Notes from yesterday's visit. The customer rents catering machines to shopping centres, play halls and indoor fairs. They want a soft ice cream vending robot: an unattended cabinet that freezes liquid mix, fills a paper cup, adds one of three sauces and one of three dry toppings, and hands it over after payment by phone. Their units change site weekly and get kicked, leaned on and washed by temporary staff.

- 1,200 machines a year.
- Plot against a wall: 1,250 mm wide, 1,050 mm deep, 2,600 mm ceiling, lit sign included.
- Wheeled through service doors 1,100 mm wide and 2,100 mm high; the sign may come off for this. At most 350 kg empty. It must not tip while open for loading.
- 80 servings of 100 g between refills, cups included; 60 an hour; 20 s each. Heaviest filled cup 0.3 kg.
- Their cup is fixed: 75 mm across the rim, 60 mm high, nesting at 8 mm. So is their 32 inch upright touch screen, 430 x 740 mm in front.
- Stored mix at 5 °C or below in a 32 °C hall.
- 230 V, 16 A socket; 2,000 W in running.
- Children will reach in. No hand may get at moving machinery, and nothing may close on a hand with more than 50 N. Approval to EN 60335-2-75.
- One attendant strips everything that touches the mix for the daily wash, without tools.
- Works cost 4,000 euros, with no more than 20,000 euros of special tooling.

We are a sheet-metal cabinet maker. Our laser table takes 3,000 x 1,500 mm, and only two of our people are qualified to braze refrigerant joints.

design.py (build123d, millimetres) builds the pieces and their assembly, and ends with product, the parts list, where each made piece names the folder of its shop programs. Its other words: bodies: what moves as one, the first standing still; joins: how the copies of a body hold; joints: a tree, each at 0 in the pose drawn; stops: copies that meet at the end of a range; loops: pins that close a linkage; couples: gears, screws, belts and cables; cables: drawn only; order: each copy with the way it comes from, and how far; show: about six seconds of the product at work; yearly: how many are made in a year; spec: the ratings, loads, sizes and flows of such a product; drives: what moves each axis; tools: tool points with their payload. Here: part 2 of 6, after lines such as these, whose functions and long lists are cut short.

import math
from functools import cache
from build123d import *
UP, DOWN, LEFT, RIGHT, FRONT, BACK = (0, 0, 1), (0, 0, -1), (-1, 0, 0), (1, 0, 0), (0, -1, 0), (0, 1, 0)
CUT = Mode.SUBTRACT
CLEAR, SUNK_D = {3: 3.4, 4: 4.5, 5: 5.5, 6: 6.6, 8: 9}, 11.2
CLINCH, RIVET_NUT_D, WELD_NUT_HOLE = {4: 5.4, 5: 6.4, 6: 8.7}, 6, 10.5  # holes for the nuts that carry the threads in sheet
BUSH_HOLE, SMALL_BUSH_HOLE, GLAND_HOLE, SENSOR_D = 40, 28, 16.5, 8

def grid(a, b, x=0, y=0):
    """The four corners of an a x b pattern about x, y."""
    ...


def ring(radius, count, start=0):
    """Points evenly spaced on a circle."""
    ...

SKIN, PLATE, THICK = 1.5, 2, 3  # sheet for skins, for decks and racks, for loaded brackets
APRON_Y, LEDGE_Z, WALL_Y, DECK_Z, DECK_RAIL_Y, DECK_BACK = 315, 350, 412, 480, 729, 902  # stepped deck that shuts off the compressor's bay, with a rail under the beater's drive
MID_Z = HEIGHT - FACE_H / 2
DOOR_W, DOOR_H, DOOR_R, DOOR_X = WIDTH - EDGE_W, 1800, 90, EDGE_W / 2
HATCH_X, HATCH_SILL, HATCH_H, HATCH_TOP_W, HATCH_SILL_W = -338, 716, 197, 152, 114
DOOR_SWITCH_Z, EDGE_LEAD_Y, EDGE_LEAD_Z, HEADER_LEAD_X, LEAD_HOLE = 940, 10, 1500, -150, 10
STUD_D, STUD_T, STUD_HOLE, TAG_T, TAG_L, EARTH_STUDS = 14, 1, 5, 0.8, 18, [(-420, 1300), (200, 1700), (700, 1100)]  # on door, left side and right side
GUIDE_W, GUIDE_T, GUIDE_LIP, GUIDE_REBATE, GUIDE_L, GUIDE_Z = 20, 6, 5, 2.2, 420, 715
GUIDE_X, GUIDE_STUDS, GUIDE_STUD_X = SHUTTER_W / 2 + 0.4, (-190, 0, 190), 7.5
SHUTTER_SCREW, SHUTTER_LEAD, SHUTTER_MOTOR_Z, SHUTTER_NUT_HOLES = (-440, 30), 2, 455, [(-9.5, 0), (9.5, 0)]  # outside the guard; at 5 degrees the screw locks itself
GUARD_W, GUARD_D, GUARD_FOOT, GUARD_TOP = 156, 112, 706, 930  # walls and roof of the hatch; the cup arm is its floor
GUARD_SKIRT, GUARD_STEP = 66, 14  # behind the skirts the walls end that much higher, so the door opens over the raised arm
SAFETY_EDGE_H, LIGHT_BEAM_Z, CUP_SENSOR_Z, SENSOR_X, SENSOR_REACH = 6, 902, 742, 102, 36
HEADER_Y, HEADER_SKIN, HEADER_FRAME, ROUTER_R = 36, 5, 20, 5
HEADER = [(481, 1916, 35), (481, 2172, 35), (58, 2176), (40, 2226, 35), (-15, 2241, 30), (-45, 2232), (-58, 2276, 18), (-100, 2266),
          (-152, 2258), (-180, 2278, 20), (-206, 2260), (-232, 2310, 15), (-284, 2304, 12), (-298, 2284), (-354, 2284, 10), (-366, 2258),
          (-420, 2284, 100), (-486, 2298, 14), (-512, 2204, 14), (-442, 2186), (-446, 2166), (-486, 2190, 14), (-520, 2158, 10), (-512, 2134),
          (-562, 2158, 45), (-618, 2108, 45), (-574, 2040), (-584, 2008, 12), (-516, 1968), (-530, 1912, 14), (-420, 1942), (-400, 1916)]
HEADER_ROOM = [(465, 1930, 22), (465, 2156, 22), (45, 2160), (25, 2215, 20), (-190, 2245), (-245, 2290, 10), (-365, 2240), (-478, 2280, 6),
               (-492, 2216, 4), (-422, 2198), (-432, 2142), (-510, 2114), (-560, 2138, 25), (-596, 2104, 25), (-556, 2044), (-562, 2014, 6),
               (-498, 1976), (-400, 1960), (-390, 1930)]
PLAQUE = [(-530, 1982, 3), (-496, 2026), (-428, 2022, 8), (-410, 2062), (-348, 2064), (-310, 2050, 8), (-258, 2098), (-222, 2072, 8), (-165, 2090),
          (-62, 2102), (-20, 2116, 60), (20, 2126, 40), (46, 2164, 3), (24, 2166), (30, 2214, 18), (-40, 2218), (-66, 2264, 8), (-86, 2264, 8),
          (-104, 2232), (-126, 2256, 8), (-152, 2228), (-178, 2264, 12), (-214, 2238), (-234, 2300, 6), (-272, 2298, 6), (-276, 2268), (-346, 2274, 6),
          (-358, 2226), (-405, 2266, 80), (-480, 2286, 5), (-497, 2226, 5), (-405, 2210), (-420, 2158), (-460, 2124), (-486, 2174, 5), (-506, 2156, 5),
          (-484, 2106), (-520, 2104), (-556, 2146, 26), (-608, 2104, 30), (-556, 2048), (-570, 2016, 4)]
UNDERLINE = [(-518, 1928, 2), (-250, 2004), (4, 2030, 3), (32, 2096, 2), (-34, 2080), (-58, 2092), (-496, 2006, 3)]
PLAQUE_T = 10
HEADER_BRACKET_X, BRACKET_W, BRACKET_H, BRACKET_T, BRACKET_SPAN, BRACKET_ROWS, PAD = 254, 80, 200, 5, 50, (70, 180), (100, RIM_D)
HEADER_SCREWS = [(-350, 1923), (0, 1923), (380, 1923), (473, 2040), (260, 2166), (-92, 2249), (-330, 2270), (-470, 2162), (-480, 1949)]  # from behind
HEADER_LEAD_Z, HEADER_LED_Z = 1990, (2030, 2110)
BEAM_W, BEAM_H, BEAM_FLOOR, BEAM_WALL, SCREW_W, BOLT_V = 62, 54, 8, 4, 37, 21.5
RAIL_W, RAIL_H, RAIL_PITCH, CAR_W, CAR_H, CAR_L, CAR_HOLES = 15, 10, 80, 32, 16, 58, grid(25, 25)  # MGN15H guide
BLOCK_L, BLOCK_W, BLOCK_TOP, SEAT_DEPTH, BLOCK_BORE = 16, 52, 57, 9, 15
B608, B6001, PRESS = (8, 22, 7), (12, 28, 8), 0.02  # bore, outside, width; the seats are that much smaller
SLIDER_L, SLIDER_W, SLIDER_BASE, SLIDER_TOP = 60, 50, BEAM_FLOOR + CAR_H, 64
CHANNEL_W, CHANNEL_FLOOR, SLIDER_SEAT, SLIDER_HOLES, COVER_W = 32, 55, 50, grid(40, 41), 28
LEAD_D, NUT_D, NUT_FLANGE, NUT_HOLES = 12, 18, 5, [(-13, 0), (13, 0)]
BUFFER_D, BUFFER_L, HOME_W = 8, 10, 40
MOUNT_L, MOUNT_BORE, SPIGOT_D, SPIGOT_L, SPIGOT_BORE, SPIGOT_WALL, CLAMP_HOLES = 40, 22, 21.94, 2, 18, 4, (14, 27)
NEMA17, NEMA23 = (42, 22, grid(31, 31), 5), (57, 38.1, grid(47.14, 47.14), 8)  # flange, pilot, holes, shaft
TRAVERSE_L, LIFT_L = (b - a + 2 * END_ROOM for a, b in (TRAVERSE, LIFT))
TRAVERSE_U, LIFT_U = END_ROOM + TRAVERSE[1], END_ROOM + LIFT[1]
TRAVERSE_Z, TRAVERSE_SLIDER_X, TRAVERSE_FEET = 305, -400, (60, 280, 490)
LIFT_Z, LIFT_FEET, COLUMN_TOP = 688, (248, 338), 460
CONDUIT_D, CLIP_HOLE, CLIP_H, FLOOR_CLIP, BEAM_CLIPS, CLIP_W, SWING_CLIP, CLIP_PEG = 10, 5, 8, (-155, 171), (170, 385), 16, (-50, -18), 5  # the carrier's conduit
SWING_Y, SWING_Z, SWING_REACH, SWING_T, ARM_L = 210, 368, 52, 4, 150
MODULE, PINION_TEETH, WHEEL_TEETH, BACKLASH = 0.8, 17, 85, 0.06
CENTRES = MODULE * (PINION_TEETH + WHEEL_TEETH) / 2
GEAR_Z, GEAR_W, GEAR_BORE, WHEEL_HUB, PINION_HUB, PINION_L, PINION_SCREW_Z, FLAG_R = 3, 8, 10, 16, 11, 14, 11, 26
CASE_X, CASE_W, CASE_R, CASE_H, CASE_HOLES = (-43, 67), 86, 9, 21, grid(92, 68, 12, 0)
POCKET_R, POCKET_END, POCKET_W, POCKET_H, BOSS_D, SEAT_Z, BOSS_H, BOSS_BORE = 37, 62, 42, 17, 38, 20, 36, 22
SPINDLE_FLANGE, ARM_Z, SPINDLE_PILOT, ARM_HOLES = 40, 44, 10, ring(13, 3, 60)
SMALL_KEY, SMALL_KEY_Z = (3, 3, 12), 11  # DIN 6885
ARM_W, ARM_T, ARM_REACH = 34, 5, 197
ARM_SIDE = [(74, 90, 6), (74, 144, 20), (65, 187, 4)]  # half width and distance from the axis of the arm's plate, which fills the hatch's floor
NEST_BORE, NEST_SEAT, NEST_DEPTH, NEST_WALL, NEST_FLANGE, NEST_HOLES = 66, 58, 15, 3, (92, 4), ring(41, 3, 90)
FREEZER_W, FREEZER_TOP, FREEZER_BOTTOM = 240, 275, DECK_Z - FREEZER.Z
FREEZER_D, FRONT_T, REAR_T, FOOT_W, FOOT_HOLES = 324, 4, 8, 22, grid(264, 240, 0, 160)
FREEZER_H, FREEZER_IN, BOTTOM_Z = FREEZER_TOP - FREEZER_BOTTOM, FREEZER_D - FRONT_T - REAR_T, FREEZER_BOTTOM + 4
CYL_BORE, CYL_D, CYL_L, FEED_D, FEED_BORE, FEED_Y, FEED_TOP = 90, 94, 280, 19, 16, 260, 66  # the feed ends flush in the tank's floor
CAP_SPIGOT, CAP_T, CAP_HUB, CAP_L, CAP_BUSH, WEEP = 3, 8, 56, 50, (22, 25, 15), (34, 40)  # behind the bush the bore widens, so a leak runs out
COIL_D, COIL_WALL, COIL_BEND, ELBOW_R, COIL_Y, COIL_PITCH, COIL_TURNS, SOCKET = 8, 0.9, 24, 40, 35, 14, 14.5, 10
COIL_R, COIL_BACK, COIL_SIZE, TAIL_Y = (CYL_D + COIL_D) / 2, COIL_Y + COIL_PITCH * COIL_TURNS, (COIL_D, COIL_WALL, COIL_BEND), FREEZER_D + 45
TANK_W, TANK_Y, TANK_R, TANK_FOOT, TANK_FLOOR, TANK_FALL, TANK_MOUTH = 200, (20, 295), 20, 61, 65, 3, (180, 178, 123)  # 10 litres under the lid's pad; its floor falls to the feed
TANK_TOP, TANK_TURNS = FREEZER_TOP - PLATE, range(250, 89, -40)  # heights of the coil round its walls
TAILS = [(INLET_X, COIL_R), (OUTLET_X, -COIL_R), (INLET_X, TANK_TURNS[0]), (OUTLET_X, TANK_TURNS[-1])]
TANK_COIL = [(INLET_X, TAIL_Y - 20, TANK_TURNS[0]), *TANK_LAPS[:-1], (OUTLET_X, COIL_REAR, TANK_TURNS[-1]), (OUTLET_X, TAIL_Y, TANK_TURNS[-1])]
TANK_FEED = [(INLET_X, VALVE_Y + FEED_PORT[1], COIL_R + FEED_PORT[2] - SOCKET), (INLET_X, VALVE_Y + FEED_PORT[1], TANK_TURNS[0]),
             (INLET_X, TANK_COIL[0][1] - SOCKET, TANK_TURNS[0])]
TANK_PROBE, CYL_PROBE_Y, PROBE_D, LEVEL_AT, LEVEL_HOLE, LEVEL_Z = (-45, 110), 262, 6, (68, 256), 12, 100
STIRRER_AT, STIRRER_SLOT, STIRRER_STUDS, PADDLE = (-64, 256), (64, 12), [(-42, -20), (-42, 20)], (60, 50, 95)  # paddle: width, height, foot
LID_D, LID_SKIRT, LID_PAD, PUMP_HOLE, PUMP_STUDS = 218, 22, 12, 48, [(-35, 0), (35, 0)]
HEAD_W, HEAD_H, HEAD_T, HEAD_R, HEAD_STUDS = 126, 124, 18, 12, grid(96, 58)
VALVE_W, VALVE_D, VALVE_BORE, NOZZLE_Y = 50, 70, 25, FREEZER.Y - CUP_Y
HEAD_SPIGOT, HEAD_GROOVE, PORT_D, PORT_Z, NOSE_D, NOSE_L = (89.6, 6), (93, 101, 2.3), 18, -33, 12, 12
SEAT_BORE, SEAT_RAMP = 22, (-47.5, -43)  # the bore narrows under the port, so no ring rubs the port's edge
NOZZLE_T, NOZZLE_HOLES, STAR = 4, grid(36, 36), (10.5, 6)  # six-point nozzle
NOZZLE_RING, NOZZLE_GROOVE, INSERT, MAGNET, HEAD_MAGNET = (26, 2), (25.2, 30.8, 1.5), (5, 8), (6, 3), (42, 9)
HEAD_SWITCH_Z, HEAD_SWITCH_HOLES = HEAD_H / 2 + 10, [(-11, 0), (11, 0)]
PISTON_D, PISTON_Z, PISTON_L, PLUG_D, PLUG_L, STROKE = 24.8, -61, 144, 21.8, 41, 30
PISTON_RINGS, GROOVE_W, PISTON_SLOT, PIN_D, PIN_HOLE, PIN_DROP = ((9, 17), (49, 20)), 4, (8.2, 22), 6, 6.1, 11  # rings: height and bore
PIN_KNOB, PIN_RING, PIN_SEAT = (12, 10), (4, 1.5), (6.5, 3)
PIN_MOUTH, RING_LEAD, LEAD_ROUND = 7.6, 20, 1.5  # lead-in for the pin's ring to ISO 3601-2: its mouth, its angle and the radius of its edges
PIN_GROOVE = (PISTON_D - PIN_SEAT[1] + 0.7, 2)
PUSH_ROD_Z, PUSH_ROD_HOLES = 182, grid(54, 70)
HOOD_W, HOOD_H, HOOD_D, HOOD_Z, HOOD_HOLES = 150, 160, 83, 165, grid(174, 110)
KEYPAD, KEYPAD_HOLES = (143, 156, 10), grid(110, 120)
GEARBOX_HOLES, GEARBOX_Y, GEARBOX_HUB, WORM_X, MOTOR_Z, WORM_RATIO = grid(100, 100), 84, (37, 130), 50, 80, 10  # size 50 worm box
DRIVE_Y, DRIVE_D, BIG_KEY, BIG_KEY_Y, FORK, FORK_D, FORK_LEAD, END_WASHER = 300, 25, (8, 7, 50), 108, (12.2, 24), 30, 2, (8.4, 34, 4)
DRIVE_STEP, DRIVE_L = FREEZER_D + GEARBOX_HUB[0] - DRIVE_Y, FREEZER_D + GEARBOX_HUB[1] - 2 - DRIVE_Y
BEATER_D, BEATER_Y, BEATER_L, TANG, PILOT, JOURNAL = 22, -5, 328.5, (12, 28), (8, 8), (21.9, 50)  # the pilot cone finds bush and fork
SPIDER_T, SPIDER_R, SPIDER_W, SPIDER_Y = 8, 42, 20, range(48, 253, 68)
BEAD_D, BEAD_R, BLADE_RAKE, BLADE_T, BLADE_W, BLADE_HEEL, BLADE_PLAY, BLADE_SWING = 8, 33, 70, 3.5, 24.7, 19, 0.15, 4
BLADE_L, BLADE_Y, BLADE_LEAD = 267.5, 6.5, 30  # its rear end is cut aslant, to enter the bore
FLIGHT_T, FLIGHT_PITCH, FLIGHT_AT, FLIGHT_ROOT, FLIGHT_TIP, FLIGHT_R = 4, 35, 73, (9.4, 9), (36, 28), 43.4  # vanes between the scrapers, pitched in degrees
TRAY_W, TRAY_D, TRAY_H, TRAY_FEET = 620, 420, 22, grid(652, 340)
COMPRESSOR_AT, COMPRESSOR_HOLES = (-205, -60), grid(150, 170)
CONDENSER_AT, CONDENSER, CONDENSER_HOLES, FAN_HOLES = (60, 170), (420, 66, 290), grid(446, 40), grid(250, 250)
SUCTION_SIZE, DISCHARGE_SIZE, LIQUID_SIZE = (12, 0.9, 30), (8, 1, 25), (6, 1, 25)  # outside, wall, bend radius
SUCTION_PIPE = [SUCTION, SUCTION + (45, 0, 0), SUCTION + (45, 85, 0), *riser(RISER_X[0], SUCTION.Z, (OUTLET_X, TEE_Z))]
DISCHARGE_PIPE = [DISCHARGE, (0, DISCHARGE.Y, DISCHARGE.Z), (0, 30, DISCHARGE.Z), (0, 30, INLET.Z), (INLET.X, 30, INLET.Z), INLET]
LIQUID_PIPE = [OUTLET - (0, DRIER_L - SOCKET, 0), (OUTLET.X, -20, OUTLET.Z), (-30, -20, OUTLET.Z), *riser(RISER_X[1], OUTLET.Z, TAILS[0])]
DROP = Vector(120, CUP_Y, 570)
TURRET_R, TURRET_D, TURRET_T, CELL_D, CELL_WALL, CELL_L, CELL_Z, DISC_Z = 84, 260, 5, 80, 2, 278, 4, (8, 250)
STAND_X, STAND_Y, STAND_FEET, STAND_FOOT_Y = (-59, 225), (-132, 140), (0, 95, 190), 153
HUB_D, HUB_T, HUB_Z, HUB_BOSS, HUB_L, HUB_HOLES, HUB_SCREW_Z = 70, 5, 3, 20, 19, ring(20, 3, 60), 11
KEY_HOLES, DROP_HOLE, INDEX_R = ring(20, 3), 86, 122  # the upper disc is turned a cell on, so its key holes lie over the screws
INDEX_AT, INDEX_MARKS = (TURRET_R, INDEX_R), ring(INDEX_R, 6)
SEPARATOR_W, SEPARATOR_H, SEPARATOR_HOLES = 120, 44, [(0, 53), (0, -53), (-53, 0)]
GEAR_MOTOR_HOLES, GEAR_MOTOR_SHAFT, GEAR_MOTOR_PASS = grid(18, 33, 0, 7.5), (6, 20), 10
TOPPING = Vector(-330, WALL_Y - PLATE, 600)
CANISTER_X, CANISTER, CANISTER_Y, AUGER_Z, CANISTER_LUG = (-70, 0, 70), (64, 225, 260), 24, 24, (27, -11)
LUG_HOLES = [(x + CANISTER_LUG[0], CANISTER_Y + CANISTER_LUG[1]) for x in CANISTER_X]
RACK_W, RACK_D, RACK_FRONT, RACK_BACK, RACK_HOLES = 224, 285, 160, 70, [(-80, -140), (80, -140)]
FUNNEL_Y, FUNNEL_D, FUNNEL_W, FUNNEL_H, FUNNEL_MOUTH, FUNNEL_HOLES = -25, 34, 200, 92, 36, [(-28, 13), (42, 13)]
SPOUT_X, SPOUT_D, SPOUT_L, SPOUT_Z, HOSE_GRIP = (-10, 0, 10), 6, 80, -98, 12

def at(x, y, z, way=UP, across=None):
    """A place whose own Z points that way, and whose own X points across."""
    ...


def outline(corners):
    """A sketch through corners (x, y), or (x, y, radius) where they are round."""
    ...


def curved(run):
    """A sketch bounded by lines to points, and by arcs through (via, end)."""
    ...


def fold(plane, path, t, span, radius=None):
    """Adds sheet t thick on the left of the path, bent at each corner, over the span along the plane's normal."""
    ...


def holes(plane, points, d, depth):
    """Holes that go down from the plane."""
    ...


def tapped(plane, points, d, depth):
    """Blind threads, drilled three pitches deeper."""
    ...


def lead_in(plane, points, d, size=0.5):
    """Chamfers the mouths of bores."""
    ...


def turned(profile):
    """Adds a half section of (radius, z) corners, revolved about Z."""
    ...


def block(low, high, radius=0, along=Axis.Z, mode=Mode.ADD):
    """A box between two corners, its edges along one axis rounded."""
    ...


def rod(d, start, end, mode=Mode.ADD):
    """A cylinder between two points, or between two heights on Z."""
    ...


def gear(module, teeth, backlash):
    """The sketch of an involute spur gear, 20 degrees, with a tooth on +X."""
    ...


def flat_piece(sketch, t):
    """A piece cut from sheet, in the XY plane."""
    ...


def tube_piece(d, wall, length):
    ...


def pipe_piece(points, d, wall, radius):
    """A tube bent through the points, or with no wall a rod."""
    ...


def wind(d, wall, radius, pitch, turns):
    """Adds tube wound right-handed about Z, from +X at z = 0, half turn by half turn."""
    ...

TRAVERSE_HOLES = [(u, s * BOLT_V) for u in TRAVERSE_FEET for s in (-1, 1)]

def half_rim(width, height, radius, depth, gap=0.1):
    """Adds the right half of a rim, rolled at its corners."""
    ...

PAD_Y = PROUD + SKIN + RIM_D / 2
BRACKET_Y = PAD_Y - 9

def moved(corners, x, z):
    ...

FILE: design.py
GUIDE_SECTION = [(0, 0), (GUIDE_W - GUIDE_LIP, 0), (GUIDE_W - GUIDE_LIP, GUIDE_T), (-GUIDE_LIP, GUIDE_T), (-GUIDE_LIP, GUIDE_REBATE), (0, GUIDE_REBATE)]


def make_shutter_guide():
    with BuildPart() as guide:
        with BuildSketch():
            add(outline(GUIDE_SECTION))
        extrude(amount=GUIDE_L / 2, both=True)
        holes(Plane(at(GUIDE_STUD_X, GUIDE_T, 0, BACK, UP)), [(z, 0) for z in GUIDE_STUDS], STUD_HOLE, GUIDE_T)
    return guide.part


GUARD_Y = SKIN + STUD_T + GUIDE_T


def make_hatch_guard():
    with BuildPart() as guard:
        w, foot, h, gap = GUARD_W / 2, GUIDE_X + GUIDE_W - GUIDE_LIP, GUARD_TOP - GUARD_FOOT, 2 * SKIN + 0.5
        fold(Plane.XY, [(foot, SKIN), (w, SKIN), (w, GUARD_D), (-w, GUARD_D), (-w, SKIN), (-foot, SKIN)], SKIN, (0, h))
        fold(Plane.YZ, [(GUARD_D, h - 10), (GUARD_D, h + gap), (0, h + gap)], SKIN, (gap - w, w - gap))
        block((-w, GUARD_SKIRT, 0), (w, GUARD_D, GUARD_STEP), mode=CUT)
        holes(Plane(at(0, 0, GUIDE_Z - GUARD_FOOT, FRONT)), [(s * (GUIDE_X + GUIDE_STUD_X), z) for s in (-1, 1) for z in GUIDE_STUDS[1:]], STUD_HOLE, SKIN)
        holes(Plane(at(w, SKIN + SENSOR_REACH - GUARD_Y, -GUARD_FOOT, RIGHT)), [(0, LIGHT_BEAM_Z), (0, CUP_SENSOR_Z)], 10, GUARD_W)
    return guard.part


def make_shutter_bracket():
    with BuildPart() as bracket:
        size, pilot, pattern, _ = NEMA17
        y = SHUTTER_SCREW[1] - SKIN
        fold(Plane.YZ, [(y + size / 2, PLATE), (0, PLATE), (0, -40)], PLATE, (-size / 2, size / 2))
        holes(Plane(at(0, y, PLATE)), [(0, 0)], pilot + 0.3, PLATE)
        holes(Plane(at(0, y, PLATE)), pattern, CLEAR[3], PLATE)
        block((-5, y, 0), (5, y + size, PLATE), mode=CUT)  # the screw goes in from the side
    return bracket.part


# ---- Header

HEADER_Z = MID_Z + DOOR_H / 2
BRACKET_X, FOOT_SCREWS = [DOOR_X + s * HEADER_BRACKET_X for s in (-1, 1)], grid(BRACKET_SPAN, 0)[:2]
HEADER_HOLES, FRAME_HOLES = [(x + u, z) for x in BRACKET_X for u, _ in FOOT_SCREWS for z in BRACKET_ROWS], moved(HEADER_SCREWS, 0, HEADER_Z)


def sign(corners):
    return outline(moved(corners, 0, HEADER_Z))


def routed(corners):  # no corner is sharper than the router leaves it
    return [(x, y, max((ROUTER_R, *radius))) for x, y, *radius in corners]


def make_header_face():
    return flat_piece(sign(HEADER), HEADER_SKIN)


def make_header_frame():
    with BuildPart() as frame:
        with BuildSketch():
            add(sign(routed(HEADER)))
            add(sign(routed(HEADER_ROOM)), mode=CUT)  # room for the lamps
        extrude(amount=HEADER_FRAME)
        tapped(Plane(at(0, 0, 0, DOWN)), [(x, -z) for x, z in FRAME_HOLES], 4, 11)
    return frame.part


def make_header_back():
    with BuildPart() as back:
        with BuildSketch():
            add(sign(HEADER))
            with Locations(*((x, 0) for x in BRACKET_X)):
                RectangleRounded(BRACKET_W + 4, 4 * BRACKET_T + 2, 2, mode=CUT)  # clears the bracket's bend
        extrude(amount=HEADER_SKIN)
        holes(Plane.XY.offset(HEADER_SKIN), HEADER_HOLES, CLEAR[5], HEADER_SKIN)  # room to swell in the sun
        holes(Plane.XY.offset(HEADER_SKIN), FRAME_HOLES, CLEAR[4], HEADER_SKIN)
        holes(Plane.XY.offset(HEADER_SKIN), [(HEADER_LEAD_X, HEADER_LEAD_Z - HEADER_Z)], LEAD_HOLE, HEADER_SKIN)
    return back.part


def make_sign_plaque():
    return flat_piece(sign(PLAQUE), PLAQUE_T)


def make_sign_underline():
    return flat_piece(sign(UNDERLINE), PLAQUE_T)


HEADER_BACK_Y = HEADER_Y + 2 * HEADER_SKIN + HEADER_FRAME


def make_header_bracket():
    with BuildPart() as bracket:
        y = HEADER_BACK_Y - BRACKET_Y
        fold(Plane.YZ, [(-12, 0), (y + BRACKET_T, 0), (y + BRACKET_T, BRACKET_H)], BRACKET_T, (-BRACKET_W / 2, BRACKET_W / 2))
        with Locations(*((x, 0, BRACKET_T) for x, _ in FOOT_SCREWS)):
            CounterSinkHole(CLEAR[5] / 2, SUNK_D / 2, BRACKET_T, 90)
        holes(Plane(at(0, y, 0, FRONT)), [(x, z) for x, _ in FOOT_SCREWS for z in BRACKET_ROWS], 4, BRACKET_T)
    return bracket.part


def make_header_pad():  # under the door's rim, from wall to wall
    with BuildPart() as pad:
        with BuildSketch():
            RectangleRounded(*PAD, 3)
        extrude(amount=BRACKET_T)
        holes(Plane(at(0, BRACKET_Y - PAD_Y, BRACKET_T)), FOOT_SCREWS, 5, BRACKET_T)
    return pad.part


# ---- Traverse and lift

BEAM_SECTION = [(-BEAM_W / 2, 0), (BEAM_W / 2, 0), (BEAM_W / 2, BEAM_H), (BEAM_W / 2 - BEAM_WALL, BEAM_H), (BEAM_W / 2 - BEAM_WALL, BEAM_FLOOR),
                (BEAM_WALL - BEAM_W / 2, BEAM_FLOOR), (BEAM_WALL - BEAM_W / 2, BEAM_H), (-BEAM_W / 2, BEAM_H)]
LIFT_HOLES = [(u, s * BOLT_V) for u in LIFT_FEET for s in (-1, 1)]


def rail_holes(length):
    count = int((length - 2 * BLOCK_L - 20) // RAIL_PITCH) + 1
    return [(length / 2 + (k - (count - 1) / 2) * RAIL_PITCH, 0) for k in range(count)]


def block_holes(length):
    return grid(length - BLOCK_L, 2 * BOLT_V, length / 2)


def cover_holes(length):
    return [(BLOCK_L / 2, 0), (length - BLOCK_L / 2, 0)]


def beam(length, home, side, feet, foot_d, clips=()):
    with BuildPart() as piece:
        with BuildSketch(Plane.YZ):
            add(outline(BEAM_SECTION))
        extrude(amount=length)
        floor = Plane.XY.offset(BEAM_FLOOR)
        holes(floor, rail_holes(length), 3, BEAM_FLOOR)
        holes(floor, block_holes(length), 5, BEAM_FLOOR)
        holes(floor, feet, foot_d, BEAM_FLOOR)
        holes(Plane(at(home, side[1] * BEAM_W / 2, HOME_W, side)), [(0, 0)], SENSOR_D, BEAM_WALL)
        for u in clips:
            holes(Plane(at(u, side[1] * BEAM_W / 2, CLIP_W, side)), [(0, 0)], CLIP_HOLE, BEAM_WALL)
    return piece.part


def make_traverse_beam():
    return beam(TRAVERSE_L, TRAVERSE_U, BACK, TRAVERSE_HOLES, CLEAR[5])


def make_lift_beam():
    return beam(LIFT_L, LIFT_U, FRONT, LIFT_HOLES, 5, BEAM_CLIPS)


def beam_cover(length):
    with BuildPart() as cover:
        with BuildSketch():
            with Locations((length / 2, 0)):
                RectangleRounded(length, COVER_W, 2)
        extrude(amount=SKIN)
        holes(Plane.XY.offset(SKIN), cover_holes(length), CLEAR[3], SKIN)
    return cover.part


def make_traverse_cover():
    return beam_cover(TRAVERSE_L)


def make_lift_cover():
    return beam_cover(LIFT_L)


def make_bearing_block():
    """About the screw's axis, which is its Z; its outer face is z = 0."""
    with BuildPart() as piece:
        low, high = BEAM_FLOOR - SCREW_W, BLOCK_TOP - SCREW_W
        with BuildSketch():
            with Locations((0, (low + high) / 2)):
                RectangleRounded(BLOCK_W, high - low, 1)
        extrude(amount=-BLOCK_L)
        holes(Plane.XY, [(0, 0)], B608[1] - PRESS, SEAT_DEPTH)
        lead_in(Plane.XY, [(0, 0)], B608[1] - PRESS)
        holes(Plane.XY, [(0, 0)], BLOCK_BORE, BLOCK_L)
        holes(Plane.XY, NEMA17[2], CLEAR[3], BLOCK_L)
        top = Plane(at(0, high, -BLOCK_L / 2, BACK))
        holes(top, [(-BOLT_V, 0), (BOLT_V, 0)], CLEAR[5], high - low)
        tapped(top, [(0, 0)], 3, 5.5)
    return piece.part


def make_slider():
    with BuildPart() as slider:
        h, floor = SLIDER_TOP - SLIDER_BASE, CHANNEL_FLOOR - SLIDER_BASE
        with BuildSketch():
            RectangleRounded(SLIDER_L, SLIDER_W, 1)
        extrude(amount=h)
        with BuildSketch(Plane.XY.offset(h)):
            Rectangle(SLIDER_L, CHANNEL_W)  # the cover runs through it
        extrude(amount=floor - h, mode=CUT)
        holes(Plane.XY.offset(floor), CAR_HOLES, CLEAR[3], floor)
        holes(Plane.XY.offset(floor), CAR_HOLES, 6, CHANNEL_FLOOR - SLIDER_SEAT)
        tapped(Plane.XY.offset(h), SLIDER_HOLES, 4, 9)
        end = Plane(at(-SLIDER_L / 2, 0, SCREW_W - SLIDER_BASE, LEFT))
        holes(end, [(0, 0)], NUT_D, SLIDER_L)
        lead_in(end, [(0, 0)], NUT_D)
        tapped(end, NUT_HOLES, 3, 8)
    return slider.part


def motor_mount(size):
    """A bell round the coupling: its spigot holds the bearing, and the motor sits at z = MOUNT_L."""
    with BuildSketch() as body:
        RectangleRounded(size, size, 4)
    extrude(body.sketch, amount=MOUNT_L)
    rod(SPIGOT_D, -SPIGOT_L, 0)
    holes(Plane.XY.offset(MOUNT_L), [(0, 0)], MOUNT_BORE, MOUNT_L - SPIGOT_WALL)
    holes(Plane.XY.offset(MOUNT_L), [(0, 0)], SPIGOT_BORE, MOUNT_L + SPIGOT_L)
    holes(Plane(at(0, size / 2, 0, BACK, UP)), [(z, 0) for z in CLAMP_HOLES], CLEAR[6], size / 2)  # key holes for the coupling


def make_lift_mount():
    with BuildPart() as mount:
        motor_mount(NEMA17[0])
        lead_in(Plane.XY.offset(MOUNT_L), [(0, 0)], MOUNT_BORE)
        holes(Plane.XY.offset(MOUNT_L), NEMA17[2], CLEAR[3], MOUNT_L)
    return mount.part


def make_traverse_mount():
    with BuildPart() as mount:
        size, pilot, pattern, _ = NEMA23
        motor_mount(size)
        holes(Plane.XY.offset(MOUNT_L), [(0, 0)], pilot + 0.05, 2.5)
        lead_in(Plane.XY.offset(MOUNT_L), [(0, 0)], pilot + 0.05)
        tapped(Plane.XY.offset(MOUNT_L), pattern, 4, 9)
        tapped(Plane(at(0, 0, 0, DOWN)), NEMA17[2], 3, 10)
    return mount.part


LIFT_X, CARRIAGE_Y = HATCH_X - SWING_REACH - SLIDER_TOP, APRON_Y - SLIDER_TOP


def make_column_bracket():
    """From the middle of the traverse slider's top to the back of the lift."""
    with BuildPart() as bracket:
        x, y, top, low = LIFT_X - TRAVERSE_SLIDER_X, SWING_Y - CARRIAGE_Y, COLUMN_TOP - TRAVERSE_Z, -BEAM_W / 2
        fold(Plane.XY, [(SLIDER_L / 2, 0), (x - THICK, 0), (x - THICK, y - BEAM_W / 2)], THICK, (low, top))
        with BuildSketch(Plane.XZ):
            add(outline([(SLIDER_L / 2, -low), (SLIDER_L / 2, top), (x + 22, top), (x + 22, top - 60)]))
        extrude(amount=THICK, mode=CUT)
        holes(Plane(at(0, -THICK, 0, FRONT)), SLIDER_HOLES, CLEAR[4], THICK)
        holes(Plane(at(x, y, LIFT_Z - TRAVERSE_Z, RIGHT, DOWN)), LIFT_HOLES, CLEAR[5], THICK)
    return bracket.part


# ---- Swing unit

def case_outline():
    with Locations((sum(CASE_X) / 2, 0)):
        RectangleRounded(CASE_X[1] - CASE_X[0], CASE_W, CASE_R)


def make_swing_bracket():
    with BuildPart() as bracket:
        z = LIFT_Z - LIFT_U - SWING_Z
        fold(Plane.XZ, [(0, 0), (-SWING_REACH, 0), (-SWING_REACH, z - SLIDER_L / 2)], SWING_T, (-32, 32))
        with BuildSketch():
            case_outline()
        extrude(amount=-SWING_T)
        holes(Plane.XY, CASE_HOLES, CLEAR[4], SWING_T)  # their play sets the gears' mesh
        holes(Plane(at(CENTRES, 0, 0)), [(0, 0)], NEMA17[1] + 0.2, SWING_T)
        holes(Plane(at(CENTRES, 0, 0)), NEMA17[2], CLEAR[3], SWING_T)
        holes(Plane.XY, [(0, 0)], 18, SWING_T)
        holes(Plane.XY, [(0, -FLAG_R)], SENSOR_D, SWING_T)
        holes(Plane(at(SWING_T - SWING_REACH, 0, z, RIGHT, UP)), SLIDER_HOLES, CLEAR[4], SWING_T)
        ear = Plane(at(SWING_T - SWING_REACH, *SWING_CLIP, RIGHT))  # for the conduit's clip
        with BuildSketch(ear), Locations((8, -2)):
            RectangleRounded(32, 18, 4)
        extrude(amount=-SWING_T)
        holes(ear, [(0, 0)], CLIP_HOLE, SWING_T)
    return bracket.part


def gear_pocket():
    with BuildSketch() as pocket:
        Circle(POCKET_R)
        with Locations((POCKET_END / 2, 0)):
            RectangleRounded(POCKET_END, POCKET_W, 6.5)
    return pocket.sketch


def make_swing_housing():
    with BuildPart() as housing:
        with BuildSketch():
            case_outline()
        extrude(amount=CASE_H)
        rod(BOSS_D, CASE_H, BOSS_H)
        extrude(gear_pocket(), amount=POCKET_H, mode=CUT)
        top = Plane.XY.offset(BOSS_H)
        holes(top, [(0, 0)], B6001[1] - PRESS, BOSS_H - SEAT_Z)
        lead_in(top, [(0, 0)], B6001[1] - PRESS)
        holes(top, [(0, 0)], BOSS_BORE, BOSS_H)
        tapped(Plane(at(0, 0, 0, DOWN)), CASE_HOLES, 4, 9)
    return housing.part


SPINDLE_FOOT = GEAR_Z + 0.5
SPINDLE = [(GEAR_BORE / 2 - 0.51, SPINDLE_FOOT), (GEAR_BORE / 2 - 0.01, SPINDLE_FOOT + 0.5), (GEAR_BORE / 2 - 0.01, SEAT_Z + 0.5),
           (B6001[0] / 2 - 0.5, SEAT_Z + 0.5), (B6001[0] / 2, SEAT_Z + 1), (B6001[0] / 2, BOSS_H), (WHEEL_HUB / 2, BOSS_H), (WHEEL_HUB / 2, BOSS_H + 1.5),
           (SPINDLE_FLANGE / 2, BOSS_H + 1.5), (SPINDLE_FLANGE / 2, ARM_Z), (SPINDLE_PILOT / 2, ARM_Z), (SPINDLE_PILOT / 2, ARM_Z + ARM_T - 0.5),
           (SPINDLE_PILOT / 2 - 0.5, ARM_Z + ARM_T)]


def solid_profile(skin):
    return [(0, skin[0][1]), *skin, (0, skin[-1][1])]


def keyseat(plane, key, depth):
    with BuildSketch(plane) as seat:
        SlotOverall(key[2], key[0])
    extrude(seat.sketch, amount=-depth, mode=CUT)


def make_swing_spindle():
    with BuildPart() as spindle:
        turned(solid_profile(SPINDLE))
        keyseat(Plane(at(GEAR_BORE / 2, 0, SMALL_KEY_Z, RIGHT, UP)), SMALL_KEY, 1.8)
        tapped(Plane(at(0, 0, SPINDLE_FOOT, DOWN)), [(0, 0)], 4, 9)
        holes(Plane.XY.offset(ARM_Z), ARM_HOLES, 4, ARM_Z - BOSS_H)
    return spindle.part


WHEEL_L, WHEEL_KEYWAY = SEAT_Z - GEAR_Z, GEAR_BORE / 2 + 1.4


def make_swing_wheel():
    with BuildPart() as wheel:
        extrude(gear(MODULE, WHEEL_TEETH, BACKLASH), amount=GEAR_W, dir=UP)
        rod(WHEEL_HUB, GEAR_W, WHEEL_L)
        holes(Plane.XY.offset(WHEEL_L), [(0, 0)], GEAR_BORE, WHEEL_L)
        block((0, -SMALL_KEY[0] / 2, 0), (WHEEL_KEYWAY, SMALL_KEY[0] / 2, WHEEL_L), mode=CUT)
        holes(Plane.XY.offset(GEAR_W), [(0, -FLAG_R)], CLEAR[8], GEAR_W)  # the home switch sees it
    return wheel.part


def make_swing_pinion():
    with BuildPart() as pinion:
        extrude(gear(MODULE, PINION_TEETH, BACKLASH), amount=GEAR_W, dir=UP)
        rod(PINION_HUB, GEAR_W, PINION_L)
        holes(Plane.XY.offset(PINION_L), [(0, 0)], NEMA17[3], PINION_L)
        holes(Plane(at(PINION_HUB / 2, 0, PINION_SCREW_Z, RIGHT)), [(0, 0)], 3, PINION_HUB / 2)
    return pinion.part


def make_cup_arm():
    """At the top of the lift its plate shuts the hatch's floor, and the cup stands 40 above it."""
    with BuildPart() as arm:
        side = [(ARM_W / 2, 0), (ARM_W / 2, ARM_SIDE[0][1], 20), *ARM_SIDE]
        with BuildSketch():
            add(outline([*((x, -y, *r) for x, y, *r in side[::-1]), *((-x, -y, *r) for x, y, *r in side), (-25, -ARM_REACH, 80), (25, -ARM_REACH, 80)]))
            Circle(SPINDLE_FLANGE / 2)
        extrude(amount=ARM_T)
        top = Plane.XY.offset(ARM_T)
        holes(top, [(0, -ARM_L)], NEST_BORE, ARM_T)
        holes(top, [(x, y - ARM_L) for x, y in NEST_HOLES], 4, ARM_T)
        holes(top, [(0, 0)], SPINDLE_PILOT + 0.3, ARM_T)
        holes(top, ARM_HOLES, CLEAR[4], ARM_T)
    return arm.part


NEST_H, NEST_R = NEST_DEPTH + NEST_WALL, NEST_BORE / 2 + NEST_WALL
NEST_OUTSIDE = [(NEST_R - 1, -NEST_H), (NEST_R, 1 - NEST_H), (NEST_R, -NEST_FLANGE[1]), (NEST_FLANGE[0] / 2, -NEST_FLANGE[1]), (NEST_FLANGE[0] / 2, 0)]
NEST_INSIDE = [(NEST_BORE / 2, 0), (NEST_SEAT / 2, -NEST_DEPTH), (0, -NEST_DEPTH)]


def make_cup_nest():
    """From the arm's underside: its taper centres the falling cup, and its floor keeps the drips."""
    with BuildPart() as nest:
        turned([(0, -NEST_H), *NEST_OUTSIDE, *NEST_INSIDE])
        holes(Plane.XY, NEST_HOLES, CLEAR[4], NEST_FLANGE[1])
    return nest.part


# ---- Freezer

def freezer_wall(t, bore):
    with BuildSketch() as wall:
        with Locations((0, (FREEZER_TOP + FREEZER_BOTTOM) / 2)):
            Rectangle(FREEZER_W, FREEZER_H)
        Circle(bore / 2 + 0.1, mode=CUT)
    extrude(wall.sketch, amount=-t)


def make_freezer_front():
    with BuildPart() as front:
        freezer_wall(FRONT_T, CYL_D)
        holes(Plane.XY, HEAD_STUDS, 6, FRONT_T)
        holes(Plane(at(0, PUSH_ROD_Z, 0)), PUSH_ROD_HOLES, 4, FRONT_T)
        holes(Plane(at(0, HOOD_Z, 0)), HOOD_HOLES, 4, FRONT_T)
        holes(Plane(at(HEAD_MAGNET[0], HEAD_SWITCH_Z, 0)), HEAD_SWITCH_HOLES, 3, FRONT_T)
    return front.part


def make_freezer_rear():
    with BuildPart() as rear:
        freezer_wall(REAR_T, CAP_HUB)
        holes(Plane.XY, GEARBOX_HOLES, 8, REAR_T)
        holes(Plane.XY, [TANK_PROBE], PROBE_D, REAR_T)
        holes(Plane.XY, TAILS, COIL_D + 6, REAR_T)
    return rear.part


def make_freezer_side():
    with BuildPart() as side:
        fold(Plane.XZ, [(-SKIN, FREEZER_H), (-SKIN, 0), (FOOT_W, 0)], SKIN, (-FREEZER_IN / 2, FREEZER_IN / 2))
        holes(Plane.XY.offset(SKIN), [(x - FREEZER_W / 2, y - FRONT_T - FREEZER_IN / 2) for x, y in FOOT_HOLES if x > 0], CLEAR[4], SKIN)
        holes(Plane(at(0, CYL_PROBE_Y - FRONT_T - FREEZER_IN / 2, -FREEZER_BOTTOM, RIGHT)), [(0, 0)], PROBE_D + 0.3, SKIN)  # probe on the right, the foam's vent on the left
    return side.part


def freezer_deck(t):
    with BuildSketch() as deck:
        with Locations((0, FRONT_T + FREEZER_IN / 2)):
            Rectangle(FREEZER_W - 2 * SKIN, FREEZER_IN)
    extrude(deck.sketch, amount=t)


def make_freezer_top():
    with BuildPart() as top:
        freezer_deck(PLATE)
        with BuildSketch():
            with Locations((0, TANK_MOUTH[2])):
                RectangleRounded(*TANK_MOUTH[:2], 20)
        extrude(amount=PLATE, mode=CUT)
        holes(Plane(at(0, FEED_Y, PLATE)), [(0, 0)], PUMP_HOLE, PLATE)
        holes(Plane(at(0, FEED_Y, PLATE)), PUMP_STUDS, 4, PLATE)
        with BuildSketch(), Locations(STIRRER_AT):
            SlotOverall(*STIRRER_SLOT, rotation=90)
        extrude(amount=PLATE, mode=CUT)
        holes(Plane(at(*STIRRER_AT, PLATE)), STIRRER_STUDS, 4, PLATE)
        holes(Plane.XY.offset(PLATE), [LEVEL_AT], LEVEL_HOLE, PLATE)
    return top.part


def make_freezer_bottom():
    with BuildPart() as bottom:
        freezer_deck(SKIN)
    return bottom.part


TANK_H, TANK_L, TANK_MID = TANK_TOP - TANK_FOOT, TANK_Y[1] - TANK_Y[0], sum(TANK_Y) / 2


def make_tank_floor():  # about the feed
    with BuildPart() as floor:
        with BuildSketch():
            with Locations((0, TANK_MID - FEED_Y - 0.2)):
                RectangleRounded(TANK_W - 2 * SKIN, TANK_L - 2 * SKIN, TANK_R - SKIN)
            Circle(FEED_D / 2 + 0.15, mode=CUT)
        extrude(amount=SKIN)
    return floor.part


def make_tank_side():  # half of the wall, with corners round enough to wipe
    with BuildPart() as side:
        half_rim(TANK_W, TANK_L, TANK_R, TANK_H, 0)
    return side.part


def make_tank_lid():
    with BuildPart() as lid:
        w = FREEZER_W / 2 + 2 * SKIN + 0.5
        fold(Plane.XZ, [(w, -LID_SKIRT), (w, SKIN), (-w, SKIN), (-w, -LID_SKIRT)], SKIN, (-LID_D, 0))
        fold(Plane.YZ, [(10, SKIN), (-2 * SKIN - 0.5, SKIN), (-2 * SKIN - 0.5, -LID_SKIRT)], SKIN, (1 - FREEZER_W / 2, FREEZER_W / 2 - 1))
    return lid.part


PAD_OUTLINE = [(x, y, 18) for x, y in grid(TANK_MOUTH[0] - 4, TANK_MOUTH[1] - 4)]


def make_lid_pad():  # closed-cell foam that fills the tank's mouth
    return flat_piece(outline(PAD_OUTLINE), LID_PAD)


def make_cylinder():
    with BuildPart() as cylinder:
        add(tube_piece(CYL_D, (CYL_D - CYL_BORE) / 2, CYL_L))
        holes(Plane(at(0, -CYL_D / 2, FEED_Y, FRONT)), [(0, 0)], FEED_D + 0.25, 10)
    return cylinder.part


def make_feed_tube():  # reamed for the pump's O-ring
    with BuildPart() as tube:
        add(ring_piece(FEED_BORE, FEED_D, FEED_TOP - CYL_BORE / 2))
        lead_in(Plane.XY.offset(FEED_TOP - CYL_BORE / 2), [(0, 0)], FEED_BORE, 0.8)
    return tube.part


END_CAP = [(CYL_BORE / 2 - 0.55, 0), (CYL_BORE / 2 - 0.05, 0.5), (CYL_BORE / 2 - 0.05, CAP_SPIGOT), (CYL_D / 2, CAP_SPIGOT), (CYL_D / 2, CAP_SPIGOT + CAP_T),
           (CAP_HUB / 2, CAP_SPIGOT + CAP_T), (CAP_HUB / 2, CAP_L - 0.5), (CAP_HUB / 2 - 0.5, CAP_L)]
END_CAP_BORE = [(WEEP[1] / 2, CAP_L), (WEEP[0] / 2, CAP_BUSH[2] + 3), (CAP_BUSH[0] / 2 + 0.5, CAP_BUSH[2] + 3)]
END_CAP_SEAT = [(CAP_BUSH[1] / 2 + 0.5, 0), (CAP_BUSH[1] / 2, 0.5), (CAP_BUSH[1] / 2, CAP_BUSH[2]), (CAP_BUSH[0] / 2 + 0.5, CAP_BUSH[2])]


def make_end_cap():
    with BuildPart() as cap:
        turned(END_CAP + END_CAP_BORE + END_CAP_SEAT[::-1])
    return cap.part


EVAPORATOR_TAILS = [[(r, 0, z), (r, x, z), (r, x, TAIL_Y - COIL_Y)] for (x, r), z in zip(TAILS, (0, COIL_BACK - COIL_Y))]


def make_evaporator():
    """Wound about Z; both tails run back to the valves."""
    with BuildPart() as coil:
        wind(COIL_D, COIL_WALL, COIL_R, COIL_PITCH, COIL_TURNS)
        for points in EVAPORATOR_TAILS:
            add(pipe_piece(points, COIL_D, COIL_WALL, ELBOW_R))
    return coil.part


def make_tank_coil():
    return pipe_piece(TANK_COIL, *COIL_SIZE)


def make_tank_feed():
    return pipe_piece(TANK_FEED, *LIQUID_SIZE)


def make_suction_pipe():
    return pipe_piece(SUCTION_PIPE, *SUCTION_SIZE)


def make_discharge_pipe():
    return pipe_piece(DISCHARGE_PIPE, *DISCHARGE_SIZE)

def make_liquid_pipe():
    return pipe_piece(LIQUID_PIPE, *LIQUID_SIZE)


def make_unit_tray():
    with BuildPart() as piece:
        w, foot = TRAY_W / 2, TRAY_W / 2 + 24
        fold(Plane.XZ, [(foot, THICK - TRAY_H), (w, THICK - TRAY_H), (w, 0), (-w, 0), (-w, THICK - TRAY_H), (-foot, THICK - TRAY_H)], THICK, (-TRAY_D / 2, TRAY_D / 2))
        holes(Plane.XY.offset(THICK - TRAY_H), TRAY_FEET, CLEAR[4], THICK)
        holes(Plane(at(*COMPRESSOR_AT, 0)), COMPRESSOR_HOLES, CLINCH[6], THICK)
        holes(Plane(at(*CONDENSER_AT, 0)), CONDENSER_HOLES, CLINCH[4], THICK)
    return piece.part


DRIVE_SHAFT = [(FORK_D / 2 - 1, 0), (FORK_D / 2, 2), (FORK_D / 2, DRIVE_STEP), (DRIVE_D / 2 - 0.01, DRIVE_STEP), (DRIVE_D / 2 - 0.01, DRIVE_L - 1),
               (DRIVE_D / 2 - 1, DRIVE_L)]


def make_drive_shaft():
    with BuildPart() as shaft:
        turned(solid_profile(DRIVE_SHAFT))
        with BuildSketch(Plane.YZ):
            Rectangle(FORK[0], 2 * FORK[1])
            RegularPolygon(FORK[0] / 2 + FORK_LEAD, 4)  # lead-in
        extrude(amount=FORK_D, both=True, mode=CUT)
        keyseat(Plane(at(DRIVE_D / 2, 0, BIG_KEY_Y, RIGHT, UP)), BIG_KEY, 4)
        tapped(Plane.XY.offset(DRIVE_L), [(0, 0)], 8, 18)
    return shaft.part


BEATER_SHAFT = [(NOSE_D / 2 - 1, 0), (NOSE_D / 2 - 0.1, 1), (NOSE_D / 2 - 0.1, NOSE_L - 0.5), (BEATER_D / 2, NOSE_L - 0.5), (BEATER_D / 2, BEATER_L - JOURNAL[1]),
                (JOURNAL[0] / 2, BEATER_L - JOURNAL[1]), (JOURNAL[0] / 2, BEATER_L - PILOT[1]), (PILOT[0] / 2, BEATER_L)]


def make_beater_shaft():
    with BuildPart() as shaft:
        turned(solid_profile(BEATER_SHAFT))
        with BuildSketch(Plane.YZ):
            with Locations((0, BEATER_L)):
                Rectangle(2 * BEATER_D, 2 * TANG[1])
            with Locations((0, BEATER_L - TANG[1])):
                Rectangle(TANG[0], 4 * TANG[1], mode=CUT)
        extrude(amount=BEATER_D, both=True, mode=CUT)
    return shaft.part


BLADE_HINGE = Pos(BEAD_R, 0) * Rot(0, 0, BLADE_RAKE)
BLADE = [(0, BEAD_D / 2 - BLADE_T), (BLADE_HEEL, BEAD_D / 2 - BLADE_T), (BLADE_W, BEAD_D / 2), (0, BEAD_D / 2)]


def keyhole():
    """The eye that a scraper slides into, its slot flared for the blade to swing."""
    low, high, flare = BLADE[0][1] - BLADE_PLAY, BLADE[-1][1] + BLADE_PLAY, SPIDER_W * math.tan(math.radians(BLADE_SWING))
    with BuildSketch() as eye:
        Circle(BEAD_D / 2 + BLADE_PLAY)
        add(outline([(0, low), (SPIDER_W, low - flare), (SPIDER_W, high + flare), (0, high)]))
    return BLADE_HINGE * eye.sketch


def make_spider():
    with BuildPart() as spider:
        with BuildSketch():
            Circle(18)
            with PolarLocations(SPIDER_R / 2, 3):
                RectangleRounded(SPIDER_R, SPIDER_W, 2)
            with PolarLocations(0, 3):
                add(keyhole(), mode=CUT)
            Circle(BEATER_D / 2 + 0.1, mode=CUT)
        extrude(amount=SPIDER_T)
    return spider.part


def make_beater_flight():  # reaches to 1.5 from the wall and drives the ice cream to the front
    (x, y), (u, v) = FLIGHT_ROOT, FLIGHT_TIP
    return flat_piece(curved([(x, -y), (u, -v), ((FLIGHT_R, 0), (u, v)), (x, y), ((BEATER_D / 2 + 0.08, 0), (x, -y))]), FLIGHT_T)


def make_scraper():  # about its bead; bevelled toward the wall
    with BuildPart() as scraper:
        with BuildSketch():
            Circle(BEAD_D / 2)
            add(outline(BLADE))
        extrude(amount=BLADE_L + BEAD_D)
        split(bisect_by=Plane(Pos(0, 0, BLADE_L) * Rot(0, BLADE_LEAD, 0)), keep=Keep.BOTTOM)
    return scraper.part


VALVE_BORE_LINE = [(VALVE_BORE / 2 + 0.6, HEAD_H / 2), (VALVE_BORE / 2, HEAD_H / 2 - 2), (VALVE_BORE / 2, SEAT_RAMP[1]), (SEAT_BORE / 2, SEAT_RAMP[0]),
                   (SEAT_BORE / 2, -HEAD_H / 2)]


def make_head():
    """Its own Z runs to the front, from the freezer's face."""
    with BuildPart() as head:
        with BuildSketch():
            RectangleRounded(HEAD_W, HEAD_H, HEAD_R)
        extrude(amount=HEAD_T)
        with BuildSketch():
            Rectangle(VALVE_W, HEAD_H)
        extrude(amount=VALVE_D)
        rod(HEAD_SPIGOT[0], -HEAD_SPIGOT[1], 0)
        with BuildSketch():
            Circle(HEAD_GROOVE[1] / 2)
            Circle(HEAD_GROOVE[0] / 2, mode=CUT)
        extrude(amount=HEAD_GROOVE[2], mode=CUT)
        back, under = Plane(at(0, 0, -HEAD_SPIGOT[1], DOWN, LEFT)), Plane(at(0, -HEAD_H / 2, NOZZLE_Y, FRONT))
        holes(back, [(0, 0)], NOSE_D, NOSE_L)
        holes(back, [(0, PORT_Z)], PORT_D, HEAD_SPIGOT[1] + NOZZLE_Y)
        holes(Plane.XY.offset(HEAD_T), HEAD_STUDS, CLEAR[6], HEAD_T)
        with BuildSketch(Plane.XY.offset(NOZZLE_Y)):
            add(outline(solid_profile(VALVE_BORE_LINE)))
        revolve(axis=Axis((0, 0, NOZZLE_Y), BACK), mode=CUT)
        holes(under, NOZZLE_HOLES, INSERT[0], INSERT[1] + 1)
        with BuildSketch(under):
            Circle(NOZZLE_GROOVE[1] / 2)
            Circle(NOZZLE_GROOVE[0] / 2, mode=CUT)
        extrude(amount=-NOZZLE_GROOVE[2], mode=CUT)
        holes(Plane(at(HEAD_MAGNET[0], HEAD_H / 2, HEAD_MAGNET[1], BACK)), [(0, 0)], MAGNET[0] + 0.1, MAGNET[1])
    return head.part


def make_nozzle():
    with BuildPart() as nozzle:
        with BuildSketch():
            RectangleRounded(VALVE_W, VALVE_W, 5)
            star = [corner for tip, root in zip(ring(STAR[0], 6), ring(STAR[1], 6, 30)) for corner in ((*tip, 0.8), (*root, 0.8))]
            add(outline(star), mode=CUT)
        extrude(amount=NOZZLE_T)
        holes(Plane.XY.offset(NOZZLE_T), NOZZLE_HOLES, CLEAR[4], NOZZLE_T)
    return nozzle.part


PISTON = [(PLUG_D / 2 - 1, 0), (PLUG_D / 2, 1), (PLUG_D / 2, PLUG_L), (PISTON_D / 2, PLUG_L + 2), (PISTON_D / 2, PISTON_L - 1), (PISTON_D / 2 - 1, PISTON_L)]
MOUTH_L, THROAT_L = ((wide - narrow) / 2 / math.tan(math.radians(RING_LEAD)) for wide, narrow in ((PIN_MOUTH, PIN_SEAT[0]), (PIN_SEAT[0], PIN_HOLE)))
PIN_BORE = [(PIN_MOUTH / 2, 0), (PIN_SEAT[0] / 2, -MOUTH_L, LEAD_ROUND), (PIN_SEAT[0] / 2, -PIN_SEAT[1], LEAD_ROUND),
            (PIN_HOLE / 2, -PIN_SEAT[1] - THROAT_L, LEAD_ROUND / 3), (PIN_HOLE / 2, -PISTON_D / 2)]  # radius and depth in each cheek


def make_piston():
    with BuildPart() as piston:
        turned(solid_profile(PISTON))
        for z, d in PISTON_RINGS:
            with BuildSketch(Plane.XY.offset(z)):
                Circle(PISTON_D)
                Circle(d / 2, mode=CUT)
            extrude(amount=GROOVE_W / 2, both=True, mode=CUT)
        with BuildSketch(Plane.XZ):  # slotted head
            with Locations((0, PISTON_L)):
                Rectangle(PISTON_SLOT[0], 2 * PISTON_SLOT[1])
        extrude(amount=PISTON_D, both=True, mode=CUT)
        for way in (LEFT, RIGHT):  # the pin's bore, with a seat for its ring and a cone before each step
            mouth = Vector(way) * PISTON_D / 2 + (0, 0, PISTON_L - PIN_DROP)
            with BuildSketch(Plane(mouth, UP, Vector(UP).cross(Vector(way)))):
                add(outline(solid_profile(PIN_BORE)))
            revolve(axis=Axis(mouth, way), mode=CUT)
    return piston.part


PISTON_PIN = [(PIN_KNOB[0] / 2, -PIN_KNOB[1]), (PIN_KNOB[0] / 2, 0), (PIN_D / 2, 0), (PIN_D / 2, PISTON_D + 2), (PIN_D / 2 - 1, PISTON_D + 3)]


def make_piston_pin():  # its O-ring snaps into the piston's far cheek, and lets it be pulled by hand for the wash
    with BuildPart() as pin:
        turned(solid_profile(PISTON_PIN))
        with Locations((0, 0, PIN_GROOVE[0] - PIN_GROOVE[1] / 2)):
            add(ring_piece(PIN_RING[0], 2 * PIN_D, PIN_GROOVE[1]), mode=CUT)
    return pin.part


def make_keypad_hood():
    with BuildPart() as hood:
        w, foot = HOOD_W / 2, HOOD_W / 2 + 21
        fold(Plane.XZ, [(foot, PLATE), (w, PLATE), (w, HOOD_D), (-w, HOOD_D), (-w, PLATE), (-foot, PLATE)], PLATE, (-HOOD_H / 2, HOOD_H / 2))
        fold(Plane.YZ, [(HOOD_H / 2 + 2 * PLATE + 0.5, 2), (HOOD_H / 2 + 2 * PLATE + 0.5, HOOD_D), (0, HOOD_D)], PLATE, (2 * PLATE + 0.5 - w, w - 2 * PLATE - 0.5))
        holes(Plane.XY.offset(PLATE), HOOD_HOLES, CLEAR[4], PLATE)
        holes(Plane.XY.offset(HOOD_D), KEYPAD_HOLES, CLEAR[4], PLATE)
        holes(Plane.XY.offset(HOOD_D), [(-40, 0)], 16, PLATE)  # for the keypad's plug
        holes(Plane(at(-w, 0, HOOD_D / 2, LEFT)), [(0, 0)], SMALL_BUSH_HOLE, PLATE)  # for the cables
    return hood.part


# ---- Dispensers

TURRET_MOTOR = at(TURRET_R, 0, -PLATE, UP, FRONT)
STAND_BUSH = at(TURRET_R + 40, STAND_Y[1], (DECK_Z - DROP.Z) / 2, BACK)
CELLS = ring(TURRET_R, 6, 30)


def make_cup_stand():
    with BuildPart() as stand:
        (x0, x1), (y0, y1), h, gap = STAND_X, STAND_Y, DROP.Z - DECK_Z, 2 * PLATE + 0.5
        fold(Plane.YZ, [(STAND_FOOT_Y + 10, PLATE - h), (y1, PLATE - h), (y1, 0), (y0, 0)], PLATE, (x0 + 30, x1 - gap))
        fold(Plane.XZ, [(x1, -h), (x1, 0), (x0, 0)], PLATE, (gap - y1, -y0))
        with BuildSketch():
            add(outline([(x0, y0), (TURRET_R - 60, y0), (x0, -SEPARATOR_W / 2 - 5)]))  # room for the lift
        extrude(amount=-PLATE, mode=CUT)
        holes(Plane.XY, [(0, 0)], DROP_HOLE, PLATE)
        holes(Plane.XY, [INDEX_AT], SENSOR_D + 0.3, PLATE)
        holes(Plane.XY, SEPARATOR_HOLES, 4, PLATE)
        holes(Plane(TURRET_MOTOR).offset(PLATE), [(0, 0)], GEAR_MOTOR_PASS, PLATE)
        holes(Plane(TURRET_MOTOR).offset(PLATE), GEAR_MOTOR_HOLES, CLEAR[3], PLATE)
        holes(Plane.XY.offset(PLATE - h), [(x, STAND_FOOT_Y) for x in STAND_FEET], CLEAR[4], PLATE)
        holes(Plane(STAND_BUSH), [(0, 0)], SMALL_BUSH_HOLE, PLATE)
    return stand.part


def make_turret_disc():
    with BuildPart() as disc:
        with BuildSketch():
            Circle(TURRET_D / 2)
        extrude(amount=TURRET_T)
        top = Plane.XY.offset(TURRET_T)
        holes(top, CELLS, CELL_D + 0.3, TURRET_T)
        holes(top, [(0, 0)], HUB_BOSS + 0.3, TURRET_T)
        holes(top, HUB_HOLES, CLEAR[4], TURRET_T)
        holes(top, KEY_HOLES, 10, TURRET_T)
        holes(top, INDEX_MARKS, MAGNET[0] + 0.1, TURRET_T)
    return disc.part


def make_turret_bearing():  # takes the turret's weight and tilt off the motor's shaft; the motor's screws key it
    with BuildPart() as bearing:
        add(ring_piece(GEAR_MOTOR_PASS, HUB_D + 4, HUB_Z))
        holes(Plane.XY.offset(HUB_Z), GEAR_MOTOR_HOLES, 6, HUB_Z)
    return bearing.part


def make_cup_tube():
    return tube_piece(CELL_D, CELL_WALL, CELL_L)


TURRET_HUB = [(HUB_D / 2, 0), (HUB_D / 2, HUB_T), (HUB_BOSS / 2, HUB_T), (HUB_BOSS / 2, HUB_L - 1), (HUB_BOSS / 2 - 1, HUB_L)]


def make_turret_hub():
    with BuildPart() as hub:
        turned(solid_profile(TURRET_HUB))
        holes(Plane.XY.offset(HUB_L), [(0, 0)], GEAR_MOTOR_SHAFT[0], HUB_L)
        holes(Plane.XY.offset(HUB_T), HUB_HOLES, 4, HUB_T)
        holes(Plane(at(HUB_BOSS / 2, 0, HUB_SCREW_Z, RIGHT)), [(0, 0)], 4, HUB_BOSS / 2)
    return hub.part


AUGER_MOTORS = [at(x, RACK_D, AUGER_Z, FRONT) for x in CANISTER_X]


def make_topping_rack():
    with BuildPart() as rack:
        w, gap = RACK_W / 2, 2 * PLATE + 0.5
        fold(Plane.YZ, [(RACK_D - PLATE, RACK_BACK), (RACK_D - PLATE, 0), (0, 0), (0, -RACK_FRONT)], PLATE, (gap - w, w - gap))
        fold(Plane.XZ, [(w, DECK_Z - TOPPING.Z), (w, 0), (-w, 0), (-w, DECK_Z - TOPPING.Z)], PLATE, (gap - RACK_D, -2 * gap))
        holes(Plane(at(0, 0, 0, FRONT)), RACK_HOLES, CLEAR[4], PLATE)
        holes(Plane.XY, FUNNEL_HOLES + LUG_HOLES, CLINCH[4], PLATE)
        for motor in AUGER_MOTORS:
            holes(Plane(motor).offset(PLATE), [(0, 0)], GEAR_MOTOR_PASS, PLATE)
            holes(Plane(motor).offset(PLATE), GEAR_MOTOR_HOLES, CLEAR[3], PLATE)
    return rack.part


FUNNEL = [(-FUNNEL_W / 2, -3), (-FUNNEL_MOUTH / 2, -FUNNEL_H), (FUNNEL_MOUTH / 2, -FUNNEL_H), (FUNNEL_W / 2, -3)]
FUNNEL_SLOPE = (Vector(FUNNEL[3]) - Vector(FUNNEL[2])).normalized()
CHUTE_L = (Vector(FUNNEL[3]) - Vector(FUNNEL[2])).length


def funnel_wall():
    return outline([(x + math.copysign(6, x), z) for x, z in FUNNEL])


def make_funnel_back():
    with BuildPart() as back:
        with BuildSketch(Plane.XZ):
            add(funnel_wall())
        extrude(amount=-SKIN)
        for x, _ in FUNNEL_HOLES:  # two tabs, between which the canisters slide out
            fold(Plane.YZ, [(20 - FUNNEL_Y, SKIN), (0, SKIN), (0, -4)], SKIN, (x - 6, x + 6))
        holes(Plane(at(0, -FUNNEL_Y, SKIN)), FUNNEL_HOLES, CLEAR[4], SKIN)
    return back.part


def make_funnel_front():
    with BuildPart() as wall:
        with BuildSketch():
            add(funnel_wall())
            RectangleRounded(FUNNEL_MOUTH, 2 * (HOSE_GRIP - SPOUT_Z - SPOUT_L), 4, mode=CUT)  # leaves the spouts' ends free for their hoses
        extrude(amount=SKIN)
    return wall.part


def make_funnel_chute():
    return flat_piece(outline(grid(CHUTE_L, FUNNEL_D)), SKIN)


def make_sauce_spout():
    return tube_piece(SPOUT_D, 1, SPOUT_L)
